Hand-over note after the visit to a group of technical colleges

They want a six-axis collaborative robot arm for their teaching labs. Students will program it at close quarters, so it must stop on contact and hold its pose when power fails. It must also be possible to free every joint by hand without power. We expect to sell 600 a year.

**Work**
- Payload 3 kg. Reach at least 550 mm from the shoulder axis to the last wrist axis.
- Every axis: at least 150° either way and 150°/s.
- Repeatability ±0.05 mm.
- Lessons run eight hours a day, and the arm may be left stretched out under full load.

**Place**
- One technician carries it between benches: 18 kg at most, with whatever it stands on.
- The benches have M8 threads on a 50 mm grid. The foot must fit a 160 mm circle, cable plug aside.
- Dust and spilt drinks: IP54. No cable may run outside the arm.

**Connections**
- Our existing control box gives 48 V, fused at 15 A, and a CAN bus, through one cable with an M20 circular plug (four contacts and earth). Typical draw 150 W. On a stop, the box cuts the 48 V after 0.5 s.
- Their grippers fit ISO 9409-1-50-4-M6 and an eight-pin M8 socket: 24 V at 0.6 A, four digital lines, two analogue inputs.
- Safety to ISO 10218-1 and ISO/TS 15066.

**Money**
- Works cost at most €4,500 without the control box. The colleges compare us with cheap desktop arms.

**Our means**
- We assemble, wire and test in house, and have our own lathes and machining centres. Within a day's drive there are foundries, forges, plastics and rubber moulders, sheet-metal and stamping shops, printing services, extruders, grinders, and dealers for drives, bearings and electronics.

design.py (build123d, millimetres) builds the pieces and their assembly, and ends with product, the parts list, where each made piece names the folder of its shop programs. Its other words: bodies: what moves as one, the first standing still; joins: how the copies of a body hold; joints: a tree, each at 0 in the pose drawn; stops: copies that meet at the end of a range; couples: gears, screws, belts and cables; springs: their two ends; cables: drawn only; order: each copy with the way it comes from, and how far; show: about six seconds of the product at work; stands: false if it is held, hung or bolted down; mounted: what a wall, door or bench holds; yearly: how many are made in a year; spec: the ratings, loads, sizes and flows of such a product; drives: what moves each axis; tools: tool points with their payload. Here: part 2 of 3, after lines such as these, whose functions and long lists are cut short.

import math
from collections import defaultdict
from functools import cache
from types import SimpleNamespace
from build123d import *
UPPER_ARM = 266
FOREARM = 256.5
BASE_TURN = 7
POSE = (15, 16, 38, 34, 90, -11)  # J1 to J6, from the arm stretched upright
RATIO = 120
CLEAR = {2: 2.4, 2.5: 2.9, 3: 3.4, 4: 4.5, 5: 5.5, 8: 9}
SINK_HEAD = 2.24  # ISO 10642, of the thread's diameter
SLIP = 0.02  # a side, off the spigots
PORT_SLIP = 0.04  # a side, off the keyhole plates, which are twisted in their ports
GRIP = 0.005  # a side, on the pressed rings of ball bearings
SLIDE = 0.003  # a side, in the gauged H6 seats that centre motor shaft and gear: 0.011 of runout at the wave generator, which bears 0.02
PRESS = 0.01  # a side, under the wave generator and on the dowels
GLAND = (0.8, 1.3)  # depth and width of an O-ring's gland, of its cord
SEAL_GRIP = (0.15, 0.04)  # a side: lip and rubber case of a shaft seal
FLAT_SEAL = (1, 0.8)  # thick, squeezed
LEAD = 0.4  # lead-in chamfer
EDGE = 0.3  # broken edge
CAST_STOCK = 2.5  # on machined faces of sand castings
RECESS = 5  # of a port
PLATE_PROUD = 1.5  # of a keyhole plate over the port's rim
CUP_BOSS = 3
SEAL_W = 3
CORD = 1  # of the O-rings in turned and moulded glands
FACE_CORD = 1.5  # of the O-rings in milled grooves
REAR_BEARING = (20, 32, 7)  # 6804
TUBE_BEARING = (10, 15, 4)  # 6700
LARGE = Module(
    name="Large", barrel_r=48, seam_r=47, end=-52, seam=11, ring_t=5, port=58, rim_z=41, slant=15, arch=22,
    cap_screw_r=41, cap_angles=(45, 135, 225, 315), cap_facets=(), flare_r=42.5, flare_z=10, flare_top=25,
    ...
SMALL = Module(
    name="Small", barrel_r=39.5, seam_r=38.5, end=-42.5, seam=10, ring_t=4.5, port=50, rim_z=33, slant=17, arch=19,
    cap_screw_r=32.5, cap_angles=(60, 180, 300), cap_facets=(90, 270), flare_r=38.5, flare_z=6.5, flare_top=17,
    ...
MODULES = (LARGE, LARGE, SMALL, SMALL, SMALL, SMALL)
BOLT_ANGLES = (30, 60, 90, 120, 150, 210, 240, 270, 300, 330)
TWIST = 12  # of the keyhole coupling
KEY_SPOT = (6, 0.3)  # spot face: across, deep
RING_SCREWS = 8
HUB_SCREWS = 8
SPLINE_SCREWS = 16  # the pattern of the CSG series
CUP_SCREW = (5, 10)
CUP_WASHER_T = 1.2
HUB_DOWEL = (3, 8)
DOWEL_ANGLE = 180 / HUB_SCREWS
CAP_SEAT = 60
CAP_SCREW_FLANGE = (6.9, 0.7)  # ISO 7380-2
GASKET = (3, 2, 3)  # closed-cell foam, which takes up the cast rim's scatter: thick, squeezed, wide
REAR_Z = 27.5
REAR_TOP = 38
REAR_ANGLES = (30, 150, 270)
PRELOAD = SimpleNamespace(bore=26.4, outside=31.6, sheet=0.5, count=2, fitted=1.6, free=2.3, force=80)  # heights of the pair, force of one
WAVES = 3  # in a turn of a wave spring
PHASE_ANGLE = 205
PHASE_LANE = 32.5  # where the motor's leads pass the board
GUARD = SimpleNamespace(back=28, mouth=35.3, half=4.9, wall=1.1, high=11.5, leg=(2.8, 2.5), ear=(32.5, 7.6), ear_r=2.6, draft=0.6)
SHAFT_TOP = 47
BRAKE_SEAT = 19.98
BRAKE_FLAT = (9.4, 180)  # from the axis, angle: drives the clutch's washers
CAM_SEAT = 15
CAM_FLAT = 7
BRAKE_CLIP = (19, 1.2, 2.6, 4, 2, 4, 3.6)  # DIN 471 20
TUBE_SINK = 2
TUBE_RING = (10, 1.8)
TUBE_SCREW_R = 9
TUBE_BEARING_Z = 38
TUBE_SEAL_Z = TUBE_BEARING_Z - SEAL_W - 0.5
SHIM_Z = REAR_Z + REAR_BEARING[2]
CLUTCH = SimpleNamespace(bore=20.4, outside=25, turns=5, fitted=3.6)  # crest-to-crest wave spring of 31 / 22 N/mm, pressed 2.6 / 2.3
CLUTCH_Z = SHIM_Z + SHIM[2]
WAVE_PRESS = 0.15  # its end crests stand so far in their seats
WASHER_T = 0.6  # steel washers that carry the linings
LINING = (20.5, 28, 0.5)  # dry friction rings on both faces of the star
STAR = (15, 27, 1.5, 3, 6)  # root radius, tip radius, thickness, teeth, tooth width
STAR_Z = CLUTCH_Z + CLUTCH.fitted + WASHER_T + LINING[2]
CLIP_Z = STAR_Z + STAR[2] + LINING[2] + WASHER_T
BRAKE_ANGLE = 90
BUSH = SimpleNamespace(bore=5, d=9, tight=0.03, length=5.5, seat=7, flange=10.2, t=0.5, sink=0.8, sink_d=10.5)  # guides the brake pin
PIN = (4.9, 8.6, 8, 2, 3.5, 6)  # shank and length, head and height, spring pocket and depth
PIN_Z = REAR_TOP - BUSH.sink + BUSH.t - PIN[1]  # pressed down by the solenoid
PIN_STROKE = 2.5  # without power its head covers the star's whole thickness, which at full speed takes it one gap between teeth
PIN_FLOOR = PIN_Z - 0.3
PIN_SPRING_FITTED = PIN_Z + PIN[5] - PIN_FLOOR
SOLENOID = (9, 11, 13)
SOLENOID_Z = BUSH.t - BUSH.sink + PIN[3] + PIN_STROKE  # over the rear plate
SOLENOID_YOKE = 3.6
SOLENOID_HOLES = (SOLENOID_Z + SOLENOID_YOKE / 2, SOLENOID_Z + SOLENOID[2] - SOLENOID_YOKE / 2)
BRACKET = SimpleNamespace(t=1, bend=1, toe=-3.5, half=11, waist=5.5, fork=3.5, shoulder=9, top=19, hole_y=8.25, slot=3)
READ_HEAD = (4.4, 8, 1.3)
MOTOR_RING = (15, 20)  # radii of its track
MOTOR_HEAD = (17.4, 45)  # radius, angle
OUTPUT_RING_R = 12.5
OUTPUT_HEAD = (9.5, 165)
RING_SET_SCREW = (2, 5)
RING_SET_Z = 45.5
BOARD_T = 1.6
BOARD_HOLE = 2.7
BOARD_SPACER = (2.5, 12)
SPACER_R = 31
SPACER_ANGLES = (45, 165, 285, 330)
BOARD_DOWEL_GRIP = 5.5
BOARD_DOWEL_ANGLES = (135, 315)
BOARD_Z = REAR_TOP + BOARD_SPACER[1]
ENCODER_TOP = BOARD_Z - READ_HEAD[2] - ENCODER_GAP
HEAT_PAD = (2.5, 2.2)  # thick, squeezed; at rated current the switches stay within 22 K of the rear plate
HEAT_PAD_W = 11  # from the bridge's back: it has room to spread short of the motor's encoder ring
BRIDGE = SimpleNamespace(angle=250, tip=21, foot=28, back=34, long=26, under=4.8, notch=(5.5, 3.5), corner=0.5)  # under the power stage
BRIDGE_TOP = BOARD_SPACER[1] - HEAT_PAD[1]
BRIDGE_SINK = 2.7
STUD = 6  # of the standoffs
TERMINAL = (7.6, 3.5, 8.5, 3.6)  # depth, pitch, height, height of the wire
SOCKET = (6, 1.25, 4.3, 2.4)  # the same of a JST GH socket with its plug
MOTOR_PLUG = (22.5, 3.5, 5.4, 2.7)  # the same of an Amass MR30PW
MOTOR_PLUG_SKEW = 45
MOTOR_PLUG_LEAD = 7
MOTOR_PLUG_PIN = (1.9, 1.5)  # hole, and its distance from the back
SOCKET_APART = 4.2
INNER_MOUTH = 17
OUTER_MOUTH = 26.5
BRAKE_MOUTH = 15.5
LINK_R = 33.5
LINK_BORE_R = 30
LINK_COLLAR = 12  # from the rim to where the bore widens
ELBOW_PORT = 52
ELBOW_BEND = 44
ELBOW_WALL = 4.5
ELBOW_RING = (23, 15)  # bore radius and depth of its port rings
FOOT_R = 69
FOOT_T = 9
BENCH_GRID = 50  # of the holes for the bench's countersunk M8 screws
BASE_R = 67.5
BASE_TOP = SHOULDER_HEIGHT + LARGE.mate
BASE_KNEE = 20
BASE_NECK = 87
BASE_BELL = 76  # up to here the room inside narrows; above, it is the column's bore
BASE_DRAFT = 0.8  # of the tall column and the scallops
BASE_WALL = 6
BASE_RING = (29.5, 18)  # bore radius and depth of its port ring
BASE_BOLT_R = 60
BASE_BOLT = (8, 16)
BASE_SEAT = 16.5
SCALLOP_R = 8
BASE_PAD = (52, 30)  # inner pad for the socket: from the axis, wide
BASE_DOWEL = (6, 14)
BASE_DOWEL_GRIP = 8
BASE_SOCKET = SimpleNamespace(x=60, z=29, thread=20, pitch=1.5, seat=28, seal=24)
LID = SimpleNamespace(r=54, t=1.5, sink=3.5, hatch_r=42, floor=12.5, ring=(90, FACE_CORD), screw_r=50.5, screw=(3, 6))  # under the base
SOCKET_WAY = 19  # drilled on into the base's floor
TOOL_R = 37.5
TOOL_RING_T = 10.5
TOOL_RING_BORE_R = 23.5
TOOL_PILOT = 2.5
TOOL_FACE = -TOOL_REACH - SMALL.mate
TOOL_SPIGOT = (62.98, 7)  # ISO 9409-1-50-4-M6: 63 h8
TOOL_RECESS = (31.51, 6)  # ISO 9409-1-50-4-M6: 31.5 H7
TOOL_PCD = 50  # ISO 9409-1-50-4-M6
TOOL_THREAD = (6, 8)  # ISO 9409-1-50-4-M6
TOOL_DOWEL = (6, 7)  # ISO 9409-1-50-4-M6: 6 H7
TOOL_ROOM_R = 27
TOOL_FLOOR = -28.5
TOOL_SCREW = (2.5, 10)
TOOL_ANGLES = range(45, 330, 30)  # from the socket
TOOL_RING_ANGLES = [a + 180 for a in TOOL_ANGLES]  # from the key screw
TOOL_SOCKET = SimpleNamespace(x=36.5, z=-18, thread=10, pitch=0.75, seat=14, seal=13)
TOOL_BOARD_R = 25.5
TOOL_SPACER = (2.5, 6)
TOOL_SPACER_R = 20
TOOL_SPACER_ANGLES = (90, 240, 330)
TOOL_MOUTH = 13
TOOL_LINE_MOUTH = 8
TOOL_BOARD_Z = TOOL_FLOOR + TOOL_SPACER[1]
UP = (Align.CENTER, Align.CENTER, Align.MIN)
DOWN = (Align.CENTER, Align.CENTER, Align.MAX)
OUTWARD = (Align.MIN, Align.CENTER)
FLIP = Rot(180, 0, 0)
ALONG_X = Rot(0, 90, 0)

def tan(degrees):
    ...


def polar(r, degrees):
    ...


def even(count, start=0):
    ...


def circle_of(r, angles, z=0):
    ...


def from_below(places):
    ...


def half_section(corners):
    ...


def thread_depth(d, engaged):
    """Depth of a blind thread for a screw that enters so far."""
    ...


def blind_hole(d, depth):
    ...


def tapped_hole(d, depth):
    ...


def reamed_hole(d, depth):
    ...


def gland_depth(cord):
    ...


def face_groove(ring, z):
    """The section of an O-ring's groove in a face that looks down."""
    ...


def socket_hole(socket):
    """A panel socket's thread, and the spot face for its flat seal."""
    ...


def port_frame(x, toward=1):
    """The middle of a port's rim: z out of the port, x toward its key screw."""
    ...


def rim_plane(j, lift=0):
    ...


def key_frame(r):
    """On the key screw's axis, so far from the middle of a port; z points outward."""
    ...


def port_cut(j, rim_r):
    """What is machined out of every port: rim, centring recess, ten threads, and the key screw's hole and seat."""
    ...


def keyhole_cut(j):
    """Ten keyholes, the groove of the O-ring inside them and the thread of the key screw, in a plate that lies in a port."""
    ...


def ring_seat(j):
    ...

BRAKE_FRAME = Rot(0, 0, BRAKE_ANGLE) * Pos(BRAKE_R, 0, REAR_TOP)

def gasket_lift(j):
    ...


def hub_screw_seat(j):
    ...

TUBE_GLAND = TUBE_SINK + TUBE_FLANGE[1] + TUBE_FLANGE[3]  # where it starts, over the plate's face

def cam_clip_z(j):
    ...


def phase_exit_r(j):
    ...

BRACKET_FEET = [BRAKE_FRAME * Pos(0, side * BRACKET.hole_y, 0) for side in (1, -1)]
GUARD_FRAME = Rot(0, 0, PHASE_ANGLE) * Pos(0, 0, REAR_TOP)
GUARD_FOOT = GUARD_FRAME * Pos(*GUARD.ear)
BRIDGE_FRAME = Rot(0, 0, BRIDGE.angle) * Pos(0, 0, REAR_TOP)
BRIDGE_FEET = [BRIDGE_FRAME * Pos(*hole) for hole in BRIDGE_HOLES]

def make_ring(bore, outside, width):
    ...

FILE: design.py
# ================================================================ links
def link_neck_r(j):
    return j.bolt_r - j.keyhole / 2 - 0.5


def link_ends(near, length):
    """Size and frame of a link's two ends."""
    return [(near, Pos(0, 0, 0)), (SMALL, Pos(0, 0, length) * FLIP)]


def link_section(near, length):
    """A link before its waist, its spanner grooves and its chamber are cut."""
    def end(j):
        rim = j.plate_r - PORT_SLIP
        return [(j.link_bore_r, -RECESS, 1), (rim, -RECESS, LEAD), (rim, PLATE_PROUD + 1), (j.flare_r, PLATE_PROUD + 1), (j.flare_r, j.flare_z)]

    step = [] if near is SMALL else [(SMALL.link_bore_r, length / 2), (near.link_bore_r, length / 2)]
    return end(near) + [(r, length - z, *edge) for r, z, *edge in reversed(end(SMALL))] + step


def flare_radius(j):
    """The flare runs out tangent to the tube."""
    out, along = j.flare_r - LINK_R, j.flare_top - j.flare_z
    return (out**2 + along**2) / (2 * out)


def make_link_tube(near, length):
    """Turned in one piece, so that its two coupling faces lie parallel."""
    far, over = SMALL, near.seam_r + 1
    with BuildPart() as tube:
        revolve(half_section(link_section(near, length)), Axis.Z)
        with BuildSketch(Plane.XZ):
            with BuildLine():
                first = RadiusArc((near.flare_r, near.flare_z), (LINK_R, near.flare_top), flare_radius(near))
                second = RadiusArc((LINK_R, length - far.flare_top), (far.flare_r, length - far.flare_z), flare_radius(far))
                Line(first @ 1, second @ 0)
                Polyline(second @ 1, (over, length - far.flare_z), (over, near.flare_z), first @ 0)
            make_face()
        revolve(axis=Axis.Z, mode=Mode.SUBTRACT)
        with Locations((0, 0, LINK_COLLAR)):
            Cylinder(LINK_BORE_R, length - 2 * LINK_COLLAR, align=UP, mode=Mode.SUBTRACT)
        for j, end in link_ends(near, length):
            add(end * Pos(0, 0, PLATE_PROUD) * make_ring(2 * link_neck_r(j), 2 * over, j.gap_top - PLATE_PROUD), mode=Mode.SUBTRACT)
            add(end * keyhole_cut(j), mode=Mode.SUBTRACT)
    return tube.part


ELBOW_PORTS = (Pos(0, 0, ELBOW_PORT) * Rot(0, 0, 180), port_frame(ELBOW_PORT, -1))


def elbow_bend(r):
    with BuildPart() as bend:
        with BuildSketch(Plane.XY.offset(ELBOW_BEND)):
            Circle(r)
        revolve(axis=Axis((ELBOW_BEND, 0, ELBOW_BEND), (0, -1, 0)), revolution_arc=90)
    return bend.part


@cache
def elbow_skin():
    with BuildPart() as skin:
        add(elbow_bend(SMALL.seam_r))
        with Locations(Pos(0, 0, ELBOW_BEND), port_frame(ELBOW_BEND)):
            Cylinder(SMALL.seam_r, ELBOW_PORT + CAST_STOCK - ELBOW_BEND, align=UP)
    return skin.part


@cache
def elbow_room():
    bore, depth = ELBOW_RING
    with BuildPart() as room:
        add(elbow_bend(SMALL.seam_r - ELBOW_WALL))
        for port in ELBOW_PORTS:
            split(bisect_by=Plane(port).offset(-depth), keep=Keep.BOTTOM)
        with Locations([port * Pos(0, 0, CAST_STOCK) for port in ELBOW_PORTS]):
            Cylinder(bore, CAST_STOCK + depth + 1, align=DOWN)
    return room.part


def make_elbow():
    with BuildPart() as elbow:
        add(elbow_skin())
        add(elbow_room(), mode=Mode.SUBTRACT)
        for port in ELBOW_PORTS:
            add(port * port_cut(SMALL, SMALL.seam_r), mode=Mode.SUBTRACT)
    return elbow.part


# ================================================================ base
BASE_BOLT_ANGLES = even(4, 45)
BASE_DOWEL_ANGLES = even(2, 90)
LID_ANGLES = even(6, 30)
LID_SEAT = FOOT_T + LID.sink
LID_THREAD = thread_depth(LID.screw[0], LID.screw[1] - LID.t)
BASE_SOCKET_FRAME = Rot(0, 0, 180) * Pos(BASE_SOCKET.x, 0, BASE_SOCKET.z) * ALONG_X


@cache
def base_skin():
    low, high = FOOT_T - CAST_STOCK, BASE_TOP + CAST_STOCK
    with BuildPart() as skin:
        with BuildSketch(Plane.XZ) as section:
            with BuildLine():
                knee, neck = (BASE_R - (BASE_KNEE - low) * tan(2), BASE_KNEE), (LARGE.seam_r + (high - BASE_NECK) * tan(BASE_DRAFT), BASE_NECK)
                Polyline((0, low), (BASE_R, low), knee, neck, (LARGE.seam_r, high), (0, high), close=True)
            make_face()
            fillet([section.vertices().sort_by_distance((*corner, 0))[0] for corner in (knee, neck)], 30)
        revolve(axis=Axis.Z)
        with BuildSketch(Plane.XY.offset(high)):
            with Locations(circle_of(BASE_BOLT_R + 10, BASE_BOLT_ANGLES)):
                SlotCenterToCenter(20, 2 * (SCALLOP_R + (high - BASE_SEAT) * tan(BASE_DRAFT)))
        extrude(amount=BASE_SEAT + CAST_STOCK - high, taper=BASE_DRAFT, mode=Mode.SUBTRACT)
    return skin.part


@cache
def base_room():
    low, high, (bore, depth) = FOOT_T - CAST_STOCK, BASE_TOP + CAST_STOCK, BASE_RING
    floor, ledge, tower = FOOT_T + LID.floor, BASE_TOP - depth, SCALLOP_R + BASE_WALL - 1
    with BuildPart() as room:
        revolve(half_section([(0, low), (LID.hatch_r, low), (LID.hatch_r + 0.5, floor, 1.5), (BASE_R - BASE_WALL - 1.5, floor, 2),
                              (LARGE.seam_r - 3, BASE_BELL), (LARGE.seam_r - 3 - (ledge - BASE_BELL) * tan(BASE_DRAFT), ledge, 2), (bore + 1, ledge, 2), (bore, high), (0, high)]), Axis.Z)
        with Locations(circle_of(BASE_BOLT_R, BASE_BOLT_ANGLES, low)):
            Cone(tower, tower + (BASE_BELL - low) * tan(2), BASE_BELL - low, align=UP, mode=Mode.SUBTRACT)
        with BuildSketch(Plane.XY.offset(BASE_BELL)):
            grown = (BASE_BELL - low) * tan(2)
            with Locations(circle_of(BASE_PAD[0] - grown, [180])):
                RectangleRounded(30, BASE_PAD[1] + 2 * grown, 6, align=OUTWARD)
        extrude(amount=low - BASE_BELL, taper=2, mode=Mode.SUBTRACT)
    return room.part


def make_base():
    with BuildPart() as base:
        add(base_skin())
        add(base_room(), mode=Mode.SUBTRACT)
        split(bisect_by=Plane.XY.offset(FOOT_T))
        add(Pos(0, 0, BASE_TOP) * Rot(0, 0, 180) * port_cut(LARGE, LARGE.seam_r), mode=Mode.SUBTRACT)
        with Locations(circle_of(BASE_BOLT_R, BASE_BOLT_ANGLES, BASE_SEAT)):
            blind_hole(CLEAR[BASE_BOLT[0]], BASE_SEAT)
        with BuildSketch(Plane.XY.offset(BASE_SEAT)):
            with Locations(circle_of(BASE_BOLT_R + 10, BASE_BOLT_ANGLES)):
                SlotCenterToCenter(20, 2 * SCALLOP_R)
        extrude(amount=CAST_STOCK, mode=Mode.SUBTRACT)
        with Locations(from_below(circle_of(BASE_BOLT_R, BASE_DOWEL_ANGLES, FOOT_T))):
            reamed_hole(BASE_DOWEL[0] - 2 * PRESS, BASE_DOWEL_GRIP)
        with Locations(BASE_SOCKET_FRAME):
            socket_hole(BASE_SOCKET)
            blind_hole(BASE_SOCKET.thread - BASE_SOCKET.pitch, SOCKET_WAY)
        Cylinder(LID.r, LID_SEAT, align=UP, mode=Mode.SUBTRACT)
        revolve(face_groove(LID.ring, LID_SEAT), Axis.Z, mode=Mode.SUBTRACT)
        with Locations(from_below(circle_of(LID.screw_r, LID_ANGLES, LID_SEAT))):
            tapped_hole(LID.screw[0], LID_THREAD)
    return base.part


def make_base_lid():
    with BuildPart() as lid:
        Cylinder(LID.r - 0.3, LID.t, align=UP)
        with Locations(circle_of(LID.screw_r, LID_ANGLES)):
            Hole(CLEAR[LID.screw[0]] / 2)
    return lid.part


def make_foot_plate():
    with BuildPart() as plate:
        Cylinder(FOOT_R, FOOT_T, align=UP)
        with Locations(circle_of(BASE_BOLT_R, BASE_BOLT_ANGLES)):
            Hole(BASE_BOLT[0] / 2)
        with Locations(circle_of(BASE_BOLT_R, BASE_DOWEL_ANGLES)):
            Hole(BASE_DOWEL[0] / 2 + 0.015)
        with Locations((0, 0, FOOT_T)), GridLocations(BENCH_GRID, BENCH_GRID, 2, 2):
            CounterSinkHole(CLEAR[BASE_BOLT[0]] / 2, SINK_HEAD * BASE_BOLT[0] / 2, counter_sink_angle=90)
    return plate.part


# ================================================================ tool flange
TOOL_SOCKET_FRAME = Pos(TOOL_SOCKET.x, 0, TOOL_SOCKET.z) * ALONG_X
TOOL_RING_THREAD = thread_depth(TOOL_SCREW[0], TOOL_SCREW[1] + RECESS - TOOL_RING_T)


def coupling_ring_section():
    pilot, tip = TOOL_ROOM_R - SLIP, -TOOL_RING_T - TOOL_PILOT
    return [(TOOL_RING_BORE_R, tip, EDGE), (pilot, tip, EDGE), (pilot, -TOOL_RING_T), (TOOL_R, -TOOL_RING_T, EDGE), (TOOL_R, 0),
            (SMALL.plate_r, 0, LEAD), (SMALL.plate_r, -RECESS), (TOOL_RING_BORE_R, -RECESS, EDGE)]


def make_coupling_ring():
    with BuildPart() as ring:
        revolve(half_section(coupling_ring_section()), Axis.Z)
        add(port_cut(SMALL, TOOL_R), mode=Mode.SUBTRACT)
        with Locations(circle_of(SMALL.bolt_r, BOLT_ANGLES)):
            Hole(SMALL.bolt[0] / 2)
        with Locations(circle_of(SMALL.bolt_r, TOOL_RING_ANGLES, -RECESS)):
            CounterSinkHole(CLEAR[TOOL_SCREW[0]] / 2, SINK_HEAD * TOOL_SCREW[0] / 2, counter_sink_angle=90)
    return ring.part


def tool_flange_section():
    shoulder, recess = TOOL_FACE + TOOL_SPIGOT[1], TOOL_FACE + TOOL_RECESS[1]
    gland_r, gland_z = TOOL_ROOM_R + GLAND[1] * CORD, -TOOL_RING_T - gland_depth(CORD)
    return [(TOOL_RECESS[0] / 2, TOOL_FACE, LEAD), (TOOL_SPIGOT[0] / 2, TOOL_FACE, LEAD), (TOOL_SPIGOT[0] / 2, shoulder), (TOOL_R, shoulder, LEAD),
            (TOOL_R, -TOOL_RING_T, EDGE), (gland_r, -TOOL_RING_T, EDGE), (gland_r, gland_z), (TOOL_ROOM_R, gland_z),
            (TOOL_ROOM_R, TOOL_FLOOR), (0, TOOL_FLOOR), (0, recess), (TOOL_RECESS[0] / 2, recess)]


def make_tool_flange():
    with BuildPart() as flange:
        revolve(half_section(tool_flange_section()), Axis.Z)
        with Locations(from_below(circle_of(TOOL_PCD / 2, even(4, 45), TOOL_FACE))):
            tapped_hole(*TOOL_THREAD)
        with Locations(from_below(circle_of(TOOL_PCD / 2, [0], TOOL_FACE))):
            reamed_hole(*TOOL_DOWEL)
        with Locations(circle_of(SMALL.bolt_r, TOOL_ANGLES, -TOOL_RING_T)):
            tapped_hole(TOOL_SCREW[0], TOOL_RING_THREAD)
        with Locations(circle_of(TOOL_SPACER_R, TOOL_SPACER_ANGLES, TOOL_FLOOR)):
            tapped_hole(TOOL_SPACER[0], thread_depth(TOOL_SPACER[0], STUD))
        with Locations(TOOL_SOCKET_FRAME):
            socket_hole(TOOL_SOCKET)
    return flange.part


def make_tool_board():
    with BuildPart() as board:
        Cylinder(TOOL_BOARD_R, BOARD_T, align=UP)
        with Locations(circle_of(TOOL_SPACER_R, TOOL_SPACER_ANGLES)):
            Hole(BOARD_HOLE / 2)
    return board.part


# ================================================================ bought parts
def make_circular_spline(j):  # without its teeth and pilot rim
    with BuildPart() as ring:
        Cylinder(j.spline_od / 2, j.spline_w, align=UP)
        chamfer(ring.edges().filter_by(GeomType.CIRCLE), 0.6)
        Hole(j.teeth_d / 2 + 0.05)
        with PolarLocations(j.spline_pcd / 2, SPLINE_SCREWS):
            Hole(1.75)
    return ring.part


def make_flexspline(j):
    r, boss, top = j.teeth_d / 2 - 0.15, j.boss_d / 2 - SLIDE, j.cup_depth + j.spline_w
    with BuildPart() as cup:
        revolve(half_section([(j.boss_bore / 2, 0), (boss, 0, EDGE), (boss, CUP_BOSS - 0.5), (r - 0.3, CUP_BOSS - 0.5, 1.5), (r - 0.3, j.cup_depth - 0.5),
                              (r, j.cup_depth), (r, top), (r - 0.8, top), (r - 0.8, CUP_BOSS, 1.2), (j.boss_bore / 2, CUP_BOSS)]), Axis.Z)
        with PolarLocations(j.boss_pcd / 2, j.boss_screws):
            Hole(CLEAR[CUP_SCREW[0]] / 2)
    return cup.part


def make_wave_generator(j):  # plug with a large bore and a flat; its ellipse is drawn round
    width, ball, track = j.spline_w - 0.3, 0.07 * j.teeth_d, 0.41 * j.teeth_d
    with BuildPart() as plug:
        with BuildSketch():
            Circle(j.teeth_d / 2 - 1.1)
            Circle(CAM_SEAT / 2, mode=Mode.SUBTRACT)
            with Locations((CAM_FLAT + 0.01, 0)):
                Rectangle(2, CAM_SEAT / 2, align=OUTWARD)
        extrude(amount=width)
        with BuildSketch(Plane.XY.offset(width)):
            Circle(track + 0.4 * ball)
            Circle(track - 0.4 * ball, mode=Mode.SUBTRACT)
        extrude(amount=-width / 2 - 0.3, mode=Mode.SUBTRACT)
        with Locations(circle_of(track, even(23), width / 2)):
            Sphere(ball / 2, rotation=(0, 90, 0))
    return plug.part


def make_cross_outer(j):
    p, h, c, out = j.cross_pitch / 2 + 0.25, j.roller * 0.707, j.cross_w / 2, j.cross_od / 2
    with BuildPart() as ring:
        revolve(half_section([(p, 0), (out, 0, 0.5), (out, j.cross_w, 0.5), (p, j.cross_w), (p, c + h), (p + h, c), (p, c - h)]), Axis.Z)
    return ring.part


def make_cross_inner(j):  # the row of rollers is drawn as one ridge
    p, h, c, bore = j.cross_pitch / 2, j.roller * 0.707, j.cross_w / 2, j.cross_bore / 2
    with BuildPart() as ring:
        revolve(half_section([(bore, 0, 0.5), (p - 0.25, 0), (p - 0.25, c - h), (p, c - h), (p + h, c), (p, c + h), (p - 0.25, c + h),
                              (p - 0.25, j.cross_w), (bore, j.cross_w, 0.5)]), Axis.Z)
    return ring.part


def make_stator(j):
    with BuildPart() as stack:
        Cylinder(j.stator_d / 2, j.stack, align=UP)
        Hole(j.gap_d / 2)
        with PolarLocations(j.gap_d / 2, 18):
            Box(2.4, 1.2, j.stack, align=UP, mode=Mode.SUBTRACT)
    return stack.part


def make_windings(j):
    outer, inner = j.stator_d / 2 - j.stator_rim, j.gap_d / 2 + 1.3
    with BuildPart() as coils:
        for root, tip in ((0, -j.winding), (j.stack, j.stack + j.winding)):
            revolve(half_section([(inner, root), (outer, root), (outer, tip, 1.2), (inner, tip, 1.2)]), Axis.Z)
            with Locations(circle_of(phase_exit_r(j), even(18, 10), tip)):
                Box(outer - inner + 2, 0.8, j.winding * 1.5, mode=Mode.SUBTRACT)
    return coils.part


def make_rotor(j):
    outer, length = j.gap_d / 2 - 0.6, j.rotor_top - j.rotor_z
    with BuildPart() as rotor:
        with Locations((0, 0, j.stack / 2)):
            Cylinder(outer, length)
            Hole(j.rotor_bore / 2)
            with PolarLocations(outer, 20):
                Box((outer - j.rotor_bore / 2) * 1.1, 0.5, length, mode=Mode.SUBTRACT)
    return rotor.part


def make_bearing_inner(bore, outside, width):
    return make_ring(bore, bore + 0.32 * (outside - bore), width)


def make_bearing_outer(bore, outside, width):
    inner, corner = (bore + 0.32 * (outside - bore)) / 2 + 0.2, EDGE if width > 4 else 0.1
    with BuildPart() as ring:
        revolve(half_section([(inner, 0), (outside / 2, 0, corner), (outside / 2, width, corner), (inner, width)]), Axis.Z)
    return ring.part


def make_lip_seal(shaft, outside, w):  # its open side, at the top, faces the grease
    r, out, wall = shaft / 2, outside / 2 + SEAL_GRIP[1], 0.15 * (outside - shaft)
    with BuildPart() as seal:
        revolve(half_section([(r + 0.7, 0), (out, 0, 0.2), (out, w, 0.2), (out - wall, w), (out - wall, wall), (r + 1.2, wall),
                              (r + 1, w - 0.2), (r + 0.5, w - 0.2), (r - SEAL_GRIP[0], w - 0.8)]), Axis.Z)
    return seal.part


def make_o_ring(bore, cord):
    with BuildPart() as ring:
        Torus((bore + cord) / 2, cord / 2)
    return ring.part


def make_socket_seal(socket):
    return make_ring(socket.thread, socket.seal, FLAT_SEAL[0])


def make_wave_washer(bore, outside, sheet, low, high, start=0):
    """One waved turn between two heights, with a crest at the start angle."""
    swing = (high - low - sheet) / 2
    rims = [Edge.make_spline([(*polar(d / 2, start + a), low + swing + polar(swing, WAVES * a)[0]) for a in even(36)], periodic=True, parameters=list(range(37)))
            for d in (bore, outside)]
    with BuildPart() as washer:
        extrude(Face.make_surface_from_curves(*rims), amount=sheet, dir=(0, 0, 1))
    return washer.part


def make_preload_washer():  # at its free height
    p = PRELOAD
    press = (p.free - p.fitted) / 2
    return make_wave_washer(p.bore, p.outside, p.sheet, -press, p.fitted + press - (p.count - 1) * p.sheet)


def make_brake_wave_spring(j):  # coiled from one flat wire; its turns are closed rings here
    c = CLUTCH
    pitch = (c.fitted + 2 * WAVE_PRESS) / c.turns
    return Compound([make_wave_washer(c.bore, c.outside, j.clutch_sheet, k * pitch - WAVE_PRESS, (k + 1) * pitch - WAVE_PRESS, k * 180 / WAVES).solid()
                     for k in range(c.turns)])


def make_heat_pad():
    with BuildPart() as pad:
        with Locations((BRIDGE.back - HEAT_PAD_W / 2, 0)):
            Box(HEAT_PAD_W, BRIDGE.long, HEAT_PAD[0], align=UP)
    return pad.part


def make_circlip(groove, thick, width, lug, hole, wide, gap):  # DIN 471
    inner, across = groove / 2, gap / 2 + wide / 2
    with BuildPart() as clip:
        with BuildSketch() as flat:
            with Locations((0, 0.2 * width)):
                Circle(inner + 0.8 * width)
            with Locations((-across, -0.6 * inner), (across, -0.6 * inner)):
                Rectangle(wide, inner + lug, align=(Align.CENTER, Align.MAX))
            Circle(inner + lug, mode=Mode.INTERSECT)
            Circle(inner, mode=Mode.SUBTRACT)
            Rectangle(gap, inner + 2 * lug, align=(Align.CENTER, Align.MAX), mode=Mode.SUBTRACT)
            fillet(flat.vertices(), 0.15 * width)
            down = math.sqrt((inner + lug - hole) ** 2 - across**2)
            with Locations((-across, -down), (across, -down)):
                Circle(hole / 2, mode=Mode.SUBTRACT)
        extrude(amount=thick)
    return clip.part


def make_solenoid():
    deep, wide, tall = SOLENOID
    with BuildPart() as frame:
        with Locations((0, 0, SOLENOID_Z + tall / 2)):
            Box(deep, wide, tall)
            Box(deep - 2, wide, tall - 2 * SOLENOID_YOKE, mode=Mode.SUBTRACT)
            Cylinder(deep / 2 - 0.5, tall)
            Hole(1.55)
        with Locations([Pos(deep / 2, 0, z) * ALONG_X for z in SOLENOID_HOLES]):
            blind_hole(2, 2.6)
    return frame.part


def make_plunger():  # drawn switched on; its button frees the joint by hand
    tip, top = PIN_Z + PIN[1] + PIN[3] - REAR_TOP, SOLENOID_Z + SOLENOID[2]
    with BuildPart() as plunger:
        revolve(half_section([(0, tip), (1.5, tip, EDGE), (1.5, top), (3, top), (3, top + 1.2, EDGE), (0, top + 1.2)]), Axis.Z)
    return plunger.part


# one set screw bears on the shaft's flat, the other a quarter turn on
RING_SET_SCREWS = [Rot(0, 0, BRAKE_FLAT[1] + angle) * Pos(r + RING_SET_SCREW[1], 0, RING_SET_Z) * ALONG_X for angle, r in ((0, BRAKE_FLAT[0]), (90, BRAKE_SEAT / 2))]
RING_SET_HOLES = [place * ALONG_X for place in circle_of(MOTOR_RING[0] + 1, (BRAKE_FLAT[1], BRAKE_FLAT[1] + 90), RING_SET_Z)]
RING_HUB_WALL = MOTOR_RING[0] + 1 - REAR_BEARING[0] / 2


def make_motor_magnet():
    bore, low, under, (inner, outer) = REAR_BEARING[0] / 2, CLIP_Z + BRAKE_CLIP[1], ENCODER_TOP - 1.5, MOTOR_RING
    with BuildPart() as ring:
        revolve(half_section([(bore, low, EDGE), (bore + RING_HUB_WALL, low), (bore + RING_HUB_WALL, under), (outer, under), (outer, ENCODER_TOP),
                              (inner, ENCODER_TOP), (inner, SHAFT_TOP), (bore, SHAFT_TOP)]), Axis.Z)
        with Locations(RING_SET_HOLES):
            blind_hole(RING_SET_SCREW[0], RING_HUB_WALL + 1)
    return ring.part

def make_output_magnet():
    bore, low = TUBE_BEARING[0] / 2 - GRIP, TUBE_BEARING_Z + TUBE_BEARING[2]
    with BuildPart() as ring:
        revolve(half_section([(bore, low, EDGE), (5.7, low), (6.8, low + 1.5), (6.8, SHAFT_TOP + 0.3), (OUTPUT_RING_R, SHAFT_TOP + 0.3),
                              (OUTPUT_RING_R, ENCODER_TOP), (bore, ENCODER_TOP)]), Axis.Z)
    return ring.part


def make_read_head():
    with BuildPart() as head:
        Box(*READ_HEAD, align=DOWN)
    return head.part


def pole_offsets(kind, poles):
    return [(k - (poles - 1) / 2) * kind[1] for k in range(poles)]


def make_terminal(poles):  # wires come in along +x
    deep, pitch, tall, wire = TERMINAL
    with BuildPart() as block:
        Box(deep, poles * pitch, tall, align=(Align.MIN, Align.CENTER, Align.MIN))
        chamfer(block.edges().filter_by(Axis.Y).group_by(Axis.Z)[-1], 1.5)
        with Locations([Pos(0, y, wire) * Rot(0, -90, 0) for y in pole_offsets(TERMINAL, poles)]):
            blind_hole(2.4, 2)
        with Locations([Pos(deep / 2, y, tall) for y in pole_offsets(TERMINAL, poles)]):
            blind_hole(2.8, 1.5)
    return block.part


def make_plug(kind, poles, wide):  # a board socket with its keyed plug in place; wires come in along +x
    deep, pitch, tall, wire = kind
    with BuildPart() as plug:
        with Locations((0, 0, wire)):
            Box(deep / 3, wide - 1, 4.4, align=(Align.MIN, Align.CENTER, Align.CENTER))
        chamfer(plug.edges().filter_by(Axis.X).group_by(Axis.Y)[-1], 0.8)
        with Locations((deep / 3, 0, 0)):
            Box(2 * deep / 3, wide, tall, align=(Align.MIN, Align.CENTER, Align.MIN))
    return plug.part


def make_socket(poles):  # with its latched, keyed plug in place
    deep, pitch, tall, wire = SOCKET
    with BuildPart() as socket:
        with Locations((1.5, 0, 0)):
            Box(deep - 1.5, poles * pitch + 3.2, tall, align=(Align.MIN, Align.CENTER, Align.MIN))
        with Locations((0, 0, wire)):
            Box(2, poles * pitch + 1.2, 3, align=(Align.MIN, Align.CENTER, Align.CENTER))
    return socket.part


def make_base_socket():
    r = BASE_SOCKET.thread / 2
    with BuildPart() as socket:
        revolve(half_section([(0, -11), (r - 3, -11), (r - 3, -8), (r, -8, 0.8), (r, 16), (r - 1.5, 16), (r - 1.5, 6), (0, 6)]), Axis.Z)
        with BuildSketch():
            RegularPolygon(11.5, 6, major_radius=False)
        extrude(amount=6)
    return socket.part


def make_base_plug():
    r = BASE_SOCKET.thread / 2
    with BuildPart() as plug:
        revolve(half_section([(0, 6.5), (r - 1.6, 6.5), (r - 1.6, 16), (r, 16), (r, 8), (13, 8, 0.8), (13, 24, 0.8), (10.5, 24), (9.5, 46),
                              (8, 46), (8, 60), (6.5, 64), (4.5, 64), (4.5, 58), (0, 58)]), Axis.Z)
        with Locations(circle_of(13.4, even(18), 10)):  # grip flutes of the coupling ring
            Cylinder(1, 12, align=UP, mode=Mode.SUBTRACT)
        with BuildSketch(Plane.XY.offset(47)):  # gland nut
            RegularPolygon(10, 6, major_radius=False)
        extrude(amount=10)
    return plug.part


def make_tool_socket():
    r = TOOL_SOCKET.thread / 2
    with BuildPart() as socket:
        with BuildSketch():
            RegularPolygon(6, 6, major_radius=False, rotation=30)
        extrude(amount=3)
        revolve(half_section([(0, -9), (r, -9, 0.5), (r, 1), (4, 1), (4, 7, LEAD), (2.8, 7), (2.8, 3), (0, 3)]), Axis.Z)
        with Locations((0, 0, 3), *circle_of(1.8, even(7), 3)):
            Cylinder(0.3, 3, align=UP)
    return socket.part


def shank(d, length):
    revolve(half_section([(0, -length), (d / 2, -length, min(0.12 * d, 0.6)), (d / 2, 0), (0, 0)]), Axis.Z)


def hexagon(across, z):
    with BuildSketch(Plane.XY.offset(z)) as section:
        RegularPolygon(across / 2, 6, major_radius=False)
    return section.sketch


def make_cap_screw(d, length):  # ISO 4762
    head, key = {2.5: (4.5, 2), 3: (5.5, 2.5), 4: (7, 3), 5: (8.5, 4), 8: (13, 6)}[d]
    with BuildPart() as screw:
        shank(d, length)
        revolve(half_section([(0, 0), (head / 2, 0), (head / 2, d, d / 10), (0, d)]), Axis.Z)
        extrude(hexagon(key, d), amount=-0.55 * d, mode=Mode.SUBTRACT)
    return screw.part


def make_coupling_screw(j):  # hexagon head with a captive washer, ISO 10644
    (d, length), (washer, thick) = j.bolt, j.washer
    across, height = {3: (5.5, 2), 4: (7, 2.8)}[d]
    with BuildPart() as screw:
        shank(d, length - thick)
        Cylinder(washer / 2, thick, align=UP)
        extrude(hexagon(across, thick), amount=height)
    return screw.part


def make_button_screw(d, length):  # ISO 7380
    with BuildPart() as screw:
        shank(d, length)
        with BuildSketch(Plane.XZ):
            with BuildLine():
                Polyline((0.4 * d, 0.55 * d), (0, 0.55 * d), (0, 0), (0.95 * d, 0), (0.95 * d, 0.25))
                RadiusArc((0.4 * d, 0.55 * d), (0.95 * d, 0.25), 1.2 * d)
            make_face()
        revolve(axis=Axis.Z)
        extrude(hexagon(2, 0.55 * d), amount=-1, mode=Mode.SUBTRACT)
    return screw.part


def make_flanged_screw(d, length):  # ISO 7380-2
    with BuildPart() as screw:
        add(make_button_screw(d, length))
        Cylinder(CAP_SCREW_FLANGE[0] / 2, CAP_SCREW_FLANGE[1], align=UP)
    return screw.part


def make_pan_screw(d, length):  # ISO 7045
    height = {2: 1.6, 2.5: 2.1}[d]
    with BuildPart() as screw:
        shank(d, length)
        Cylinder(d, height, align=UP)
        fillet(screw.edges().group_by(Axis.Z)[-1], 0.4 * d)
        with Locations(Pos(0, 0, height), Pos(0, 0, height) * Rot(0, 0, 90)):
            Box(d, 0.25 * d, 0.6 * height, align=DOWN, mode=Mode.SUBTRACT)
    return screw.part


def make_sunk_screw(d, length):  # ISO 10642
    head = SINK_HEAD * d / 2
    with BuildPart() as screw:
        shank(d, length)
        Cone(d / 2, head, head - d / 2, align=DOWN)
        extrude(hexagon(1.5, 0), amount=-1.1, mode=Mode.SUBTRACT)
    return screw.part


def make_set_screw(d, length):  # ISO 4026
    with BuildPart() as screw:
        shank(d, length)
        extrude(hexagon(0.45 * d, 0), amount=-0.39 * length, mode=Mode.SUBTRACT)
    return screw.part


def make_dowel(d, length):  # ISO 2338
    with BuildPart() as pin:
        Cylinder(d / 2, length, align=UP)
        chamfer(pin.edges().filter_by(GeomType.CIRCLE), d / 10)
    return pin.part


def standoff_depth(d, length):
    return min(2 * d, length - 1.5)


def make_standoff(d, length):
    with BuildPart() as post:
        shank(d, STUD)
        extrude(hexagon({2.5: 5, 3: 5.5}[d], 0), amount=length)
        with Locations((0, 0, length)):
            blind_hole(d, standoff_depth(d, length))
    return post.part


# ================================================================ where the modules and links stand
def on_output(j):
    """From a module's output to the port that it is coupled to."""
    return Pos(0, 0, j.mate)


def turn(degrees):
    return Rot(0, 0, degrees)


LARGE_PORT, SMALL_PORT = port_frame(LARGE.port), port_frame(SMALL.port)
BASE = turn(BASE_TURN)
BASE_PORT = BASE * Pos(0, 0, BASE_TOP) * turn(180)
OUT1 = BASE_PORT * on_output(LARGE).inverse()
CASE1 = OUT1 * turn(180 + POSE[0])
OUT2 = CASE1 * LARGE_PORT * on_output(LARGE).inverse()
CASE2 = OUT2 * turn(POSE[1])
CASE3 = CASE2 * Pos(UPPER_ARM, 0, 0) * turn(180)
OUT3 = CASE3 * turn(POSE[2])
ELBOW = OUT3 * on_output(SMALL) * ELBOW_PORTS[0].inverse()
CASE4 = ELBOW * Pos(FOREARM, 0, 0) * Rot(0, 180, 0)
OUT4 = CASE4 * turn(-POSE[3])
CASE5 = OUT4 * on_output(SMALL) * SMALL_PORT.inverse()
OUT5 = CASE5 * turn(POSE[4])
CASE6 = OUT5 * on_output(SMALL) * SMALL_PORT.inverse()
OUT6 = CASE6 * turn(POSE[5])
TOOL_PORT = OUT6 * on_output(SMALL)
TOOL = TOOL_PORT * turn(180)  # the socket lies opposite the key screw

# J1 and J2 stand on their outputs and turn their housings; the others turn their outputs.
JOINTS = [SimpleNamespace(name=f"J{k + 1}", size=MODULES[k], case=case, out=out, case_body=case_body, out_body=out_body, angle=angle)
          for k, (case, out, case_body, out_body, angle) in enumerate([
              (CASE1, OUT1, "shoulder", "base", POSE[0]), (CASE2, OUT2, "upper arm", "shoulder", POSE[1]),
              (CASE3, OUT3, "upper arm", "forearm", POSE[2]), (CASE4, OUT4, "forearm", "wrist 1", -POSE[3]),
              (CASE5, OUT5, "wrist 1", "wrist 2", POSE[4]), (CASE6, OUT6, "wrist 2", "tool", POSE[5])])]
J1, J2, J3, J4, J5, J6 = JOINTS
LINKS = ("base", "shoulder", "upper arm", "forearm", "wrist 1", "wrist 2", "tool")

# mouths of the sockets on a board: wires come in along each frame's x
INNER_SOCKETS = turn(180) * Pos(INNER_MOUTH, 0, BOARD_T)
OUTER_SOCKETS = Pos(OUTER_MOUTH, 0, BOARD_T) * turn(180)
PHASE_SOCKET = turn(PHASE_ANGLE) * Pos(PHASE_LANE, 0, BOARD_T) * turn(180 - MOTOR_PLUG_SKEW) * Pos(MOTOR_PLUG_LEAD, 0, 0)
PHASE_PINS = PHASE_SOCKET * Pos(MOTOR_PLUG[0] - MOTOR_PLUG_PIN[1], 0, -BOARD_T)
BRAKE_SOCKET = turn(BRAKE_ANGLE) * Pos(BRAKE_MOUTH, -SOCKET[1] / 2, BOARD_T)  # opens toward the board's free middle, its empty pole away from the leads
TOOL_LINE_SOCKETS = turn(180) * Pos(TOOL_LINE_MOUTH, 0, BOARD_T)
TOOL_LEAD_SOCKET = Pos(TOOL_MOUTH, 0, BOARD_T) * turn(180)
POWER_SIDE, BUS_SIDE = Pos(0, SOCKET_APART, 0), Pos(0, -SOCKET_APART, 0)
# Port side, then output side. They mirror each other, so that each wire runs from pole to pole without a twist or a crossing.
POWER_MOUTHS = (OUTER_SOCKETS * POWER_SIDE, INNER_SOCKETS * POWER_SIDE.inverse())
BUS_MOUTHS = (OUTER_SOCKETS * BUS_SIDE, INNER_SOCKETS * BUS_SIDE.inverse())

# ================================================================ copies, joins and order of assembly
places = defaultdict(list)
bodies = {name: [] for name in (*LINKS, *(f"{joint.name} {part}" for joint in JOINTS for part in ("rotor", "brake star", "brake pin")))}
joins, drives, couples, inner_joints, stops, springs = [], [], [], [], [], []


def at(z):
    return Pos(0, 0, z)


def point(frame, *xyz):
    return [round(v, 4) for v in (frame * Pos(*xyz)).position]


def way(frame, *xyz):
    return [round(v, 6) for v in (frame * Pos(*xyz)).position - frame.position]


def copy_of(piece, body, place):
    places[piece].append(place)
    bodies[body].append(f"{piece}-{len(places[piece])}")
    return bodies[body][-1]


def copies_of(piece, body, frame, pattern):
    return [copy_of(piece, body, frame * place) for place in pattern]


def put(names, side=None, travel=130):
    step = {"put": names if isinstance(names, list) else [names]}
    return {**step, "from": side, "travel": travel} if side else step


def group(name, *steps):
    return {"group": name, "steps": list(steps)}


def port_screws(j, body, port):
    # the ten screws are left 0.5 mm loose until the plate is twisted under their heads; they stand here as tightened
    return put(copies_of(f"{j.name} coupling screw", body, port, circle_of(j.bolt_r, BOLT_ANGLES, PLATE_PROUD)), way(port, 0, 0, 1), 30)


def port_ring(j, body, port):
    """Greased, and laid into the groove of a keyhole plate."""
    return put(copy_of(f"{j.name} port O ring", body, port * at(gland_depth(FACE_CORD) / 2 - RECESS)), way(port, 0, 0, -1), 30)


def flat_seal(piece, body, seat):
    """Under a flange that lies at the frame's origin."""
    return copy_of(piece, body, seat * at(-sum(FLAT_SEAL) / 2))


def module(joint):
    """Places the parts of one joint module; gives the steps that build it on the bench."""
    j, case, out, tag = joint.size, joint.case, joint.out, joint.name
    fixed, output, rotor_body = joint.case_body, joint.out_body, f"{tag} rotor"
    rear, front = way(case, 0, 0, 1), way(case, 0, 0, -1)

    def sized(piece, body, place):
        return copy_of(f"{j.name} {piece}", body, place)

    def bearing(piece, z, outer_body, inner_body):
        return [copy_of(f"{piece} outer", outer_body, case * at(z)), copy_of(f"{piece} inner", inner_body, case * at(z))]

    # motor
    housing = sized("housing", fixed, case)
    input_seal = copy_of("Input seal", fixed, case * at(j.seal_z + SEAL_W) * FLIP)
    front_bearing = bearing("Front bearing", j.front_z, fixed, rotor_body)
    stator = [sized(piece, fixed, case * at(j.stack_z)) for piece in ("stator", "windings")]
    shaft = sized("motor shaft", rotor_body, case)
    rotor = sized("rotor", rotor_body, case * at(j.stack_z))
    rear_bearing = bearing("Rear bearing", REAR_Z, fixed, rotor_body)
    preload = copies_of("Preload washer", fixed, case, [at(SHIM_Z + k * PRELOAD.sheet) for k in range(PRELOAD.count)])
    rear_plate = sized("rear plate", fixed, case)
    rear_screws = copies_of("Rear plate screw", fixed, case, circle_of(j.cap_screw_r, REAR_ANGLES, REAR_TOP))
    # gear and output
    spline = sized("circular spline", fixed, case * at(j.spline_z))
    spline_screws = copies_of(f"{j.name} spline screw", fixed, case, from_below(circle_of(j.spline_pcd / 2, even(SPLINE_SCREWS), j.spline_z)))
    cam = sized("wave generator", rotor_body, case * at(j.spline_z))
    cam_clip = copy_of("Cam circlip", rotor_body, case * at(cam_clip_z(j)))
    hub = sized("output hub", output, out)
    dowel = copy_of("Hub dowel", output, out * circle_of(j.hub_screw_r, [DOWEL_ANGLE], j.hub_z - HUB_DOWEL[1] / 2)[0])
    cup = sized("flexspline", output, out * at(j.cup_z))
    cup_washer = sized("cup washer", output, out * at(j.cup_z + CUP_BOSS))
    cup_screws = copies_of("Cup screw", output, out, circle_of(j.boss_pcd / 2, even(j.boss_screws), j.cup_z + CUP_BOSS + CUP_WASHER_T))
    cross = bearing(f"{j.name} output bearing", j.cross_z, fixed, output)
    o_ring = sized("housing O ring", fixed, case * at(j.cross_z - GLAND[1] * CORD / 2))
    ring = sized("clamp ring", fixed, case)
    output_seal = sized("output seal", fixed, case * at(j.end - j.ring_t))
    ring_screws = copies_of(f"{j.name} ring screw", fixed, case, from_below(circle_of(j.ring_screw_r, even(RING_SCREWS, 22.5), ring_seat(j))))
    plate = sized("output plate", output, out)
    hub_rings = [sized(f"{side} hub O ring", output, out * at(j.hub_z - gland_depth(CORD) / 2)) for side in ("outer", "inner")]
    hub_screws = copies_of(f"{j.name} hub screw", output, out, from_below(circle_of(j.hub_screw_r, even(HUB_SCREWS), hub_screw_seat(j))))
    tube_flange = copy_of("Tube flange", output, out * at(j.face + TUBE_SINK))
    tube = sized("cable tube", output, out)
    liner = sized("tube liner", output, out)
    tube_ring = copy_of("Tube O ring", output, out * at(j.face + TUBE_GLAND + TUBE_RING[1] / 2))
    tube_seal = copy_of("Tube seal", rotor_body, case * at(TUBE_SEAL_Z + SEAL_W) * FLIP)
    tube_screws = copies_of("Tube flange screw", output, out, from_below(circle_of(TUBE_SCREW_R, even(4, 45), j.face + TUBE_SINK)))
    tube_bearing = bearing("Tube bearing", TUBE_BEARING_Z, rotor_body, output)
    # brake
    star = copy_of("Brake star", f"{tag} brake star", case * at(STAR_Z))
    shim = copy_of("Brake shim", rotor_body, case * at(SHIM_Z))
    wave_spring = sized("brake wave spring", rotor_body, case * at(CLUTCH_Z))
    washers = copies_of("Brake washer", rotor_body, case, [at(CLUTCH_Z + CLUTCH.fitted), at(CLIP_Z - WASHER_T)])
    linings = copies_of("Brake lining", rotor_body, case, [at(STAR_Z - LINING[2]), at(STAR_Z + STAR[2])])
    brake_clip = copy_of("Brake circlip", rotor_body, case * at(CLIP_Z) * turn(BRAKE_FLAT[1] + 90))  # its gap lies on the flat
    brake = case * BRAKE_FRAME
    bush = copy_of("Brake bush", fixed, brake * at(-BUSH.sink))
    spring = copy_of("Brake spring", fixed, brake * at(PIN_FLOOR - REAR_TOP))
    pin = copy_of("Brake pin", f"{tag} brake pin", brake * at(PIN_Z - REAR_TOP))
    bracket = copy_of("Solenoid bracket", fixed, brake)
    solenoid = [copy_of("Solenoid", fixed, brake), copy_of("Solenoid plunger", f"{tag} brake pin", brake)]
    solenoid_screws = copies_of("Solenoid screw", fixed, brake, [Pos(SOLENOID[0] / 2 + BRACKET.t, 0, z) * ALONG_X for z in SOLENOID_HOLES])
    bracket_screws = copies_of("Bracket screw", fixed, case, [foot * at(BRACKET.t) for foot in BRACKET_FEET])
    guard = copy_of("Lead guard", fixed, case * GUARD_FRAME)
    guard_screw = copy_of("Bracket screw", fixed, case * GUARD_FOOT * at(GUARD.wall))
    # encoders and drive
    bridge = copy_of("Heat bridge", fixed, case * BRIDGE_FRAME)
    bridge_screws = copies_of("Bridge screw", fixed, case, [foot * at(BRIDGE_TOP - BRIDGE_SINK) for foot in BRIDGE_FEET])
    pad = copy_of("Heat pad", fixed, case * BRIDGE_FRAME * at(BOARD_SPACER[1] - sum(HEAT_PAD) / 2))
    motor_magnet = copy_of("Motor encoder ring", rotor_body, case)
    set_screws = copies_of("Encoder set screw", rotor_body, case, RING_SET_SCREWS)
    output_magnet = copy_of("Output encoder ring", output, out)
    board_dowels = copies_of("Board dowel", fixed, case, circle_of(SPACER_R, BOARD_DOWEL_ANGLES, REAR_TOP - BOARD_DOWEL_GRIP))
    spacers = copies_of("Board spacer", fixed, case, circle_of(SPACER_R, SPACER_ANGLES, REAR_TOP))
    deck = case * at(BOARD_Z)
    board, grommet = copy_of("Drive board", fixed, deck), copy_of("Wire grommet", fixed, deck)
    heads = [copy_of(piece, fixed, deck * circle_of(r, [a])[0]) for piece, (r, a) in (("Motor read head", MOTOR_HEAD), ("Output read head", OUTPUT_HEAD))]
    sockets = [*copies_of("Power terminal", fixed, deck, POWER_MOUTHS), *copies_of("Bus socket", fixed, deck, BUS_MOUTHS),
               copy_of("Motor socket", fixed, deck * PHASE_SOCKET), copy_of("Brake socket", fixed, deck * BRAKE_SOCKET)]
    board_screws = copies_of("Board screw", fixed, deck, circle_of(SPACER_R, SPACER_ANGLES, BOARD_T))
    standoffs = copies_of("Cap standoff", fixed, case, circle_of(j.cap_screw_r, j.cap_angles, REAR_TOP))

    joins.extend([
        [input_seal, housing, "press"], [stator[0], housing, "glue"], [rotor, shaft, "glue"], [cam, shaft, "press"],
        [front_bearing[1], shaft, "press"], [rear_bearing[1], shaft, "press"], [tube_bearing[0], shaft, "press"],
        [dowel, hub, "press"], [output_seal, ring, "press"], [tube_seal, shaft, "press"], [tube, tube_flange, "glue"],
        [cam_clip, shaft, "snap"], [brake_clip, shaft, "snap"], [grommet, board, "snap"],
        *([lining, washer, "glue"] for lining, washer in zip(linings, washers)),
        [pad, bridge, "glue"],  # by its adhesive back
        [liner, tube, "stake"],  # its ends are flared with a hot cone once it is in
        [output_magnet, tube, "press"],  # for service the tube is pushed forward out of this ring and its bearing
        *([part, rear_plate, "press"] for part in (bush, *board_dowels)), *([part, board, "solder"] for part in heads + sockets)])
    axis = {"type": "hinge", "at": point(case, 0, 0, 0), "axis": rear}
    inner_joints.append({"name": rotor_body, "on": fixed, "moves": rotor_body, **axis})
    # The star turns with the rotor, and slips between its dry linings (friction radius 12.2) if it strikes the pin at speed.
    # Large / small: 80 / 50 N at a friction of 0.35 give 0.68 / 0.43 N m, which is 82 / 51 N m at the joint against loads of 52 / 26.
    # At 0.3 they hold 70 / 44, and 62 / 38 after 0.3 mm of wear. At 0.45 a stop from full speed puts 112 / 65 N m on the gear, under its peak.
    # So the shim, drawn 1 mm thick, is picked by measured slip of run-in linings, for 90 / 51 N m.
    # If their friction then still grew from 0.3 to 0.45, they would slip only at 135 / 77 N m, over the gear's peak.
    inner_joints.append({"name": f"{tag} brake clutch", "on": rotor_body, "moves": f"{tag} brake star", **axis, "holds_by": [linings[0], star]})
    inner_joints.append({"name": f"{tag} brake", "on": fixed, "moves": f"{tag} brake pin", "type": "slide", "at": point(brake, 0, 0, 0), "axis": rear,
                         "range": [0, PIN_STROKE], "holds_by": solenoid})  # only while its current flows; then the spring lifts the pin
    stops.extend({"joint": f"{tag} brake", "at": end, "between": [pin, other]} for end, other in ((0, bush), (PIN_STROKE, solenoid[0])))
    foot = PIN_FLOOR - REAR_TOP
    springs.append({"copy": spring, "from": [fixed, point(brake, 0, 0, foot)], "to": [f"{tag} brake pin", point(brake, 0, 0, foot + PIN_SPRING_FITTED)]})
    drives.append({"joint": tag, "by": [stator[0], rotor], "rated": j.rated, "peak": j.peak, "speed": j.speed, "brake": True})
    couples.append({"follows": rotor_body, "drive": tag, "ratio": RATIO if j is LARGE else -RATIO, "between": [cam, cup], "unit": True})
    return [
        put(housing), put(stator, rear),
        # The cable tube's seal and bearing are pressed in by their outer rings, while the shaft's gear end stands on the anvil.
        group(f"{tag} shaft", put(shaft), put(rotor, front), put(front_bearing, front), put(rear_bearing, rear), put(tube_seal, rear), put(tube_bearing, rear)),
        put(f"@{tag} shaft", rear),
        *[put(washer, rear) for washer in preload],
        group(f"{tag} rear plate", put(rear_plate), put(bush, rear), put(board_dowels, rear)), put(f"@{tag} rear plate", rear),
        put(rear_screws, rear), put(input_seal, front),
        put(cam, front), put(cam_clip, front),  # the shaft's rear end stands on the anvil, so that the bearings take none of the press
        group(f"{tag} lower disc", put(washers[0]), put(linings[0], rear)), group(f"{tag} upper disc", put(washers[1]), put(linings[1], front)),
        *[put(part, rear) for part in (shim, wave_spring, f"@{tag} lower disc", star, f"@{tag} upper disc", brake_clip)],
        # The two splines are meshed on the bench. The wave generator enters them last, turned slowly by the shaft.
        group(f"{tag} gear", put(hub), put(dowel, front), put(cup, rear), put(cup_washer, rear), put(cup_screws, rear), put(spline, rear)),
        put(f"@{tag} gear", front), put(spline_screws, front),
        put(cross, front),  # a sliding fit; two studs in the hub's threads hold it meanwhile
        group(f"{tag} ring", put(ring), put(output_seal, front), put(o_ring, rear)), put(f"@{tag} ring", front),
        put(ring_screws, front), group(f"{tag} plate", put(plate), put(hub_rings, rear)), put(f"@{tag} plate", front), put(hub_screws, front),
        # A greased cone on the tube's end opens the seal's lip. The tube slides on into its bearing, whose inner ring a sleeve backs from the rear.
        group(f"{tag} tube", put(tube), put(tube_ring, front), put(tube_flange, front), put(liner, front)), put(f"@{tag} tube", front),
        put(tube_screws, front), port_ring(j, output, out * on_output(j)),
        put(motor_magnet, rear), *[put(part, way(case * place, 0, 0, 1), 40) for part, place in zip(set_screws, RING_SET_SCREWS)],
        put(output_magnet, rear),  # pressed by its steel hub, while the tube's front end stands on the anvil
        *[put(part, rear) for part in (guard, guard_screw, bridge, bridge_screws, pad, spring, pin)],
        # The solenoid is screwed tight standing on a gauge block, its bracket on the same flat: frame and pin then pass the star with 0.5 each.
        group(f"{tag} solenoid", put(bracket), put(solenoid, way(brake, -1, 0, 0)), put(solenoid_screws, way(brake, 1, 0, 0))),
        put(standoffs, rear), put(spacers, rear), put(f"@{tag} solenoid", rear), put(bracket_screws, rear),
        group(f"{tag} board", put(board), put(heads, front), put(sockets, rear), put(grommet, rear)), put(f"@{tag} board", rear),
        put(board_screws, rear), port_screws(j, fixed, case * port_frame(j.port))]


def couple(name, j, body, port, brings_plate, band="seam band", rim_r=None):
    """A built group is pushed onto a keyhole coupling, twisted home and keyed; then ring and band close the seam."""
    sense = 1 if brings_plate else -1
    key = copy_of("Key screw", body, port * key_frame((rim_r or j.seam_r) - KEY_SPOT[1]))
    ring, rubber = copy_of(f"{j.name} seam ring", body, port), copy_of(f"{j.name} {band}", body, port)
    joins.append([rubber, ring, "press"])  # held by its own stretch
    return [{**put(f"@{name}", way(port, 0, 0, sense), 160), "turn": {"at": point(port, 0, 0, 0), "axis": way(port, 0, 0, 1), "angle": -sense * TWIST}},
            put(key, way(port, 1, 0, 0), 60), {"put": [ring], "in_place": "opened"},
            {"put": [rubber], "in_place": "opened"}]  # the band is endless: it waits on the barrel and is stretched into place


def link(tube, body, near, near_port, far_port):
    return [put(copy_of(tube, body, near_port)), port_ring(near, body, near_port), port_ring(SMALL, body, far_port)]


def base():
    plate, casting = copy_of("Foot plate", "base", BASE), copy_of("Base", "base", BASE)
    dowels = copies_of("Base dowel", "base", BASE, circle_of(BASE_BOLT_R, BASE_DOWEL_ANGLES, FOOT_T + BASE_DOWEL_GRIP - BASE_DOWEL[1]))
    socket, plug = (copy_of(piece, "base", BASE * BASE_SOCKET_FRAME) for piece in ("Base socket", "Base plug"))
    bolts = copies_of("Base bolt", "base", BASE, circle_of(BASE_BOLT_R, BASE_BOLT_ANGLES, BASE_SEAT))
    joins.extend([dowel, casting, "press"] for dowel in dowels)
    seal = flat_seal("Base socket seal", "base", BASE * BASE_SOCKET_FRAME)
    lid_ring = copy_of("Lid O ring", "base", BASE * at(LID_SEAT + gland_depth(FACE_CORD) / 2))
    lid = copy_of("Base lid", "base", BASE * at(LID_SEAT - LID.t))
    lid_screws = copies_of("Lid screw", "base", BASE, from_below(circle_of(LID.screw_r, LID_ANGLES, LID_SEAT - LID.t)))
    side = way(BASE, -1, 0, 0)
    return [put(plate),
            group("pedestal", put(casting), put(seal, side, 40), put(socket, side, 40),
                  *[put(part, [0, 0, -1], 30) for part in (dowels, lid_ring, lid, lid_screws)], port_screws(LARGE, "base", BASE_PORT)),
            put("@pedestal", [0, 0, 1], 40), put(bolts, [0, 0, 1]), put(plug, side, 40)]


def tool():
    flange, deck, rear = copy_of("Tool flange", "tool", TOOL), TOOL * at(TOOL_BOARD_Z), way(TOOL, 0, 0, 1)
    board = copy_of("Tool board", "tool", deck)
    sockets = [copy_of(piece, "tool", deck * mouth) for piece, mouth in (
        ("Tool power socket", TOOL_LINE_SOCKETS * POWER_SIDE), ("Bus socket", TOOL_LINE_SOCKETS * BUS_SIDE), ("Tool lead socket", TOOL_LEAD_SOCKET))]
    joins.extend([socket, board, "solder"] for socket in sockets)
    return [put(flange), put(flat_seal("Tool socket seal", "tool", TOOL * TOOL_SOCKET_FRAME), way(TOOL, 1, 0, 0), 30),
            put(copy_of("Tool socket", "tool", TOOL * TOOL_SOCKET_FRAME), way(TOOL, 1, 0, 0), 30),
            put(copies_of("Tool board spacer", "tool", TOOL, circle_of(TOOL_SPACER_R, TOOL_SPACER_ANGLES, TOOL_FLOOR)), rear),
            group("tool board", put(board), put(sockets, rear)), put("@tool board", rear),
            put(copies_of("Board screw", "tool", deck, circle_of(TOOL_SPACER_R, TOOL_SPACER_ANGLES, BOARD_T)), rear),
            put(copy_of("Tool O ring", "tool", TOOL * at(-TOOL_RING_T - gland_depth(CORD) / 2)), rear),
            put(copy_of("Coupling ring", "tool", TOOL_PORT), rear),
            put(copies_of("Coupling ring screw", "tool", TOOL, circle_of(SMALL.bolt_r, TOOL_ANGLES, -RECESS)), rear),
            port_screws(SMALL, "tool", TOOL_PORT)]


def cap(joint):
    j, body, rear = joint.size, joint.case_body, way(joint.case, 0, 0, 1)
    return [put(copy_of(f"{j.name} cap gasket", body, joint.case * rim_plane(j, gasket_lift(j) / 2).location * at(-GASKET[0] / 2)), rear, 50),
            put(copy_of(f"{j.name} cap", body, joint.case), rear, 50),
            put(copies_of("Cap O ring", body, joint.case, circle_of(j.cap_screw_r, j.cap_angles, CAP_SEAT - gland_depth(CORD) / 2)), rear, 30),
            put(copies_of("Cap screw", body, joint.case, circle_of(j.cap_screw_r, j.cap_angles, CAP_SEAT)), rear, 30)]


# Socket screws are of class 12.9 and hexagon screws 10.9. All but those of caps and boards are set with medium thread locker.
# Torques in N m, large / small: cup 10.8, hub 4.5 / 2, circular spline 1.6, clamp ring 1.2 / 0.6, coupling 2.7 / 1.3, key 0.6, base 12, cap 0.25.
# Friction alone then carries 199 / 173 N m at the circular spline, 175 / 85 at the dowelled hub and 195 / 100 at the coupling: more than the gear's peak.
# The coupling screws are tightened through the seam with an open-ended torque spanner, before ring and band close it.
# Each length of harness is drawn through before its coupling is closed, and connected before the caps go on; it has no step
order = [
    *base(),
    group("J1", *module(J1)), *couple("J1", LARGE, "base", BASE_PORT, True),
    group("J2", *module(J2)), *couple("J2", LARGE, "shoulder", CASE1 * LARGE_PORT, True),
    group("upper link", *link("Upper arm tube", "upper arm", LARGE, CASE2 * LARGE_PORT, CASE3 * SMALL_PORT)),
    *couple("upper link", LARGE, "upper arm", CASE2 * LARGE_PORT, True, "shoulder band"),
    group("J3", *module(J3)), *couple("J3", SMALL, "upper arm", CASE3 * SMALL_PORT, False),
    group("elbow", put(copy_of("Elbow", "forearm", ELBOW)), *[port_screws(SMALL, "forearm", ELBOW * port) for port in ELBOW_PORTS]),
    *couple("elbow", SMALL, "forearm", ELBOW * ELBOW_PORTS[0], False),
    group("fore link", *link("Forearm tube", "forearm", SMALL, ELBOW * ELBOW_PORTS[1], CASE4 * SMALL_PORT)),
    *couple("fore link", SMALL, "forearm", ELBOW * ELBOW_PORTS[1], True),
    group("J4", *module(J4)), *couple("J4", SMALL, "forearm", CASE4 * SMALL_PORT, False),
    group("J5", *module(J5)), *couple("J5", SMALL, "wrist 1", CASE5 * SMALL_PORT, False),
    group("J6", *module(J6)), *couple("J6", SMALL, "wrist 2", CASE6 * SMALL_PORT, False),
    group("tool end", *tool()), *couple("tool end", SMALL, "tool", TOOL_PORT, False, rim_r=TOOL_R),
    *[step for joint in JOINTS for step in cap(joint)],
]
joins.append(["Large shoulder band-1", "Upper arm tube-1", "press"])  # its lip is stretched over the flare

# ================================================================ wiring
BEND = 7.3
SLACK_ARCH = (3.5, 30)  # over a board's eye: straight before the socket, angle of rise; 3 mm of slack, of which a full swing takes 0.25
BRAKE_LOOP = (4.4, 18.5, 7.9, 9.3)  # the solenoid's leads: beside their socket, as far in as this; then wider, and round at this radius
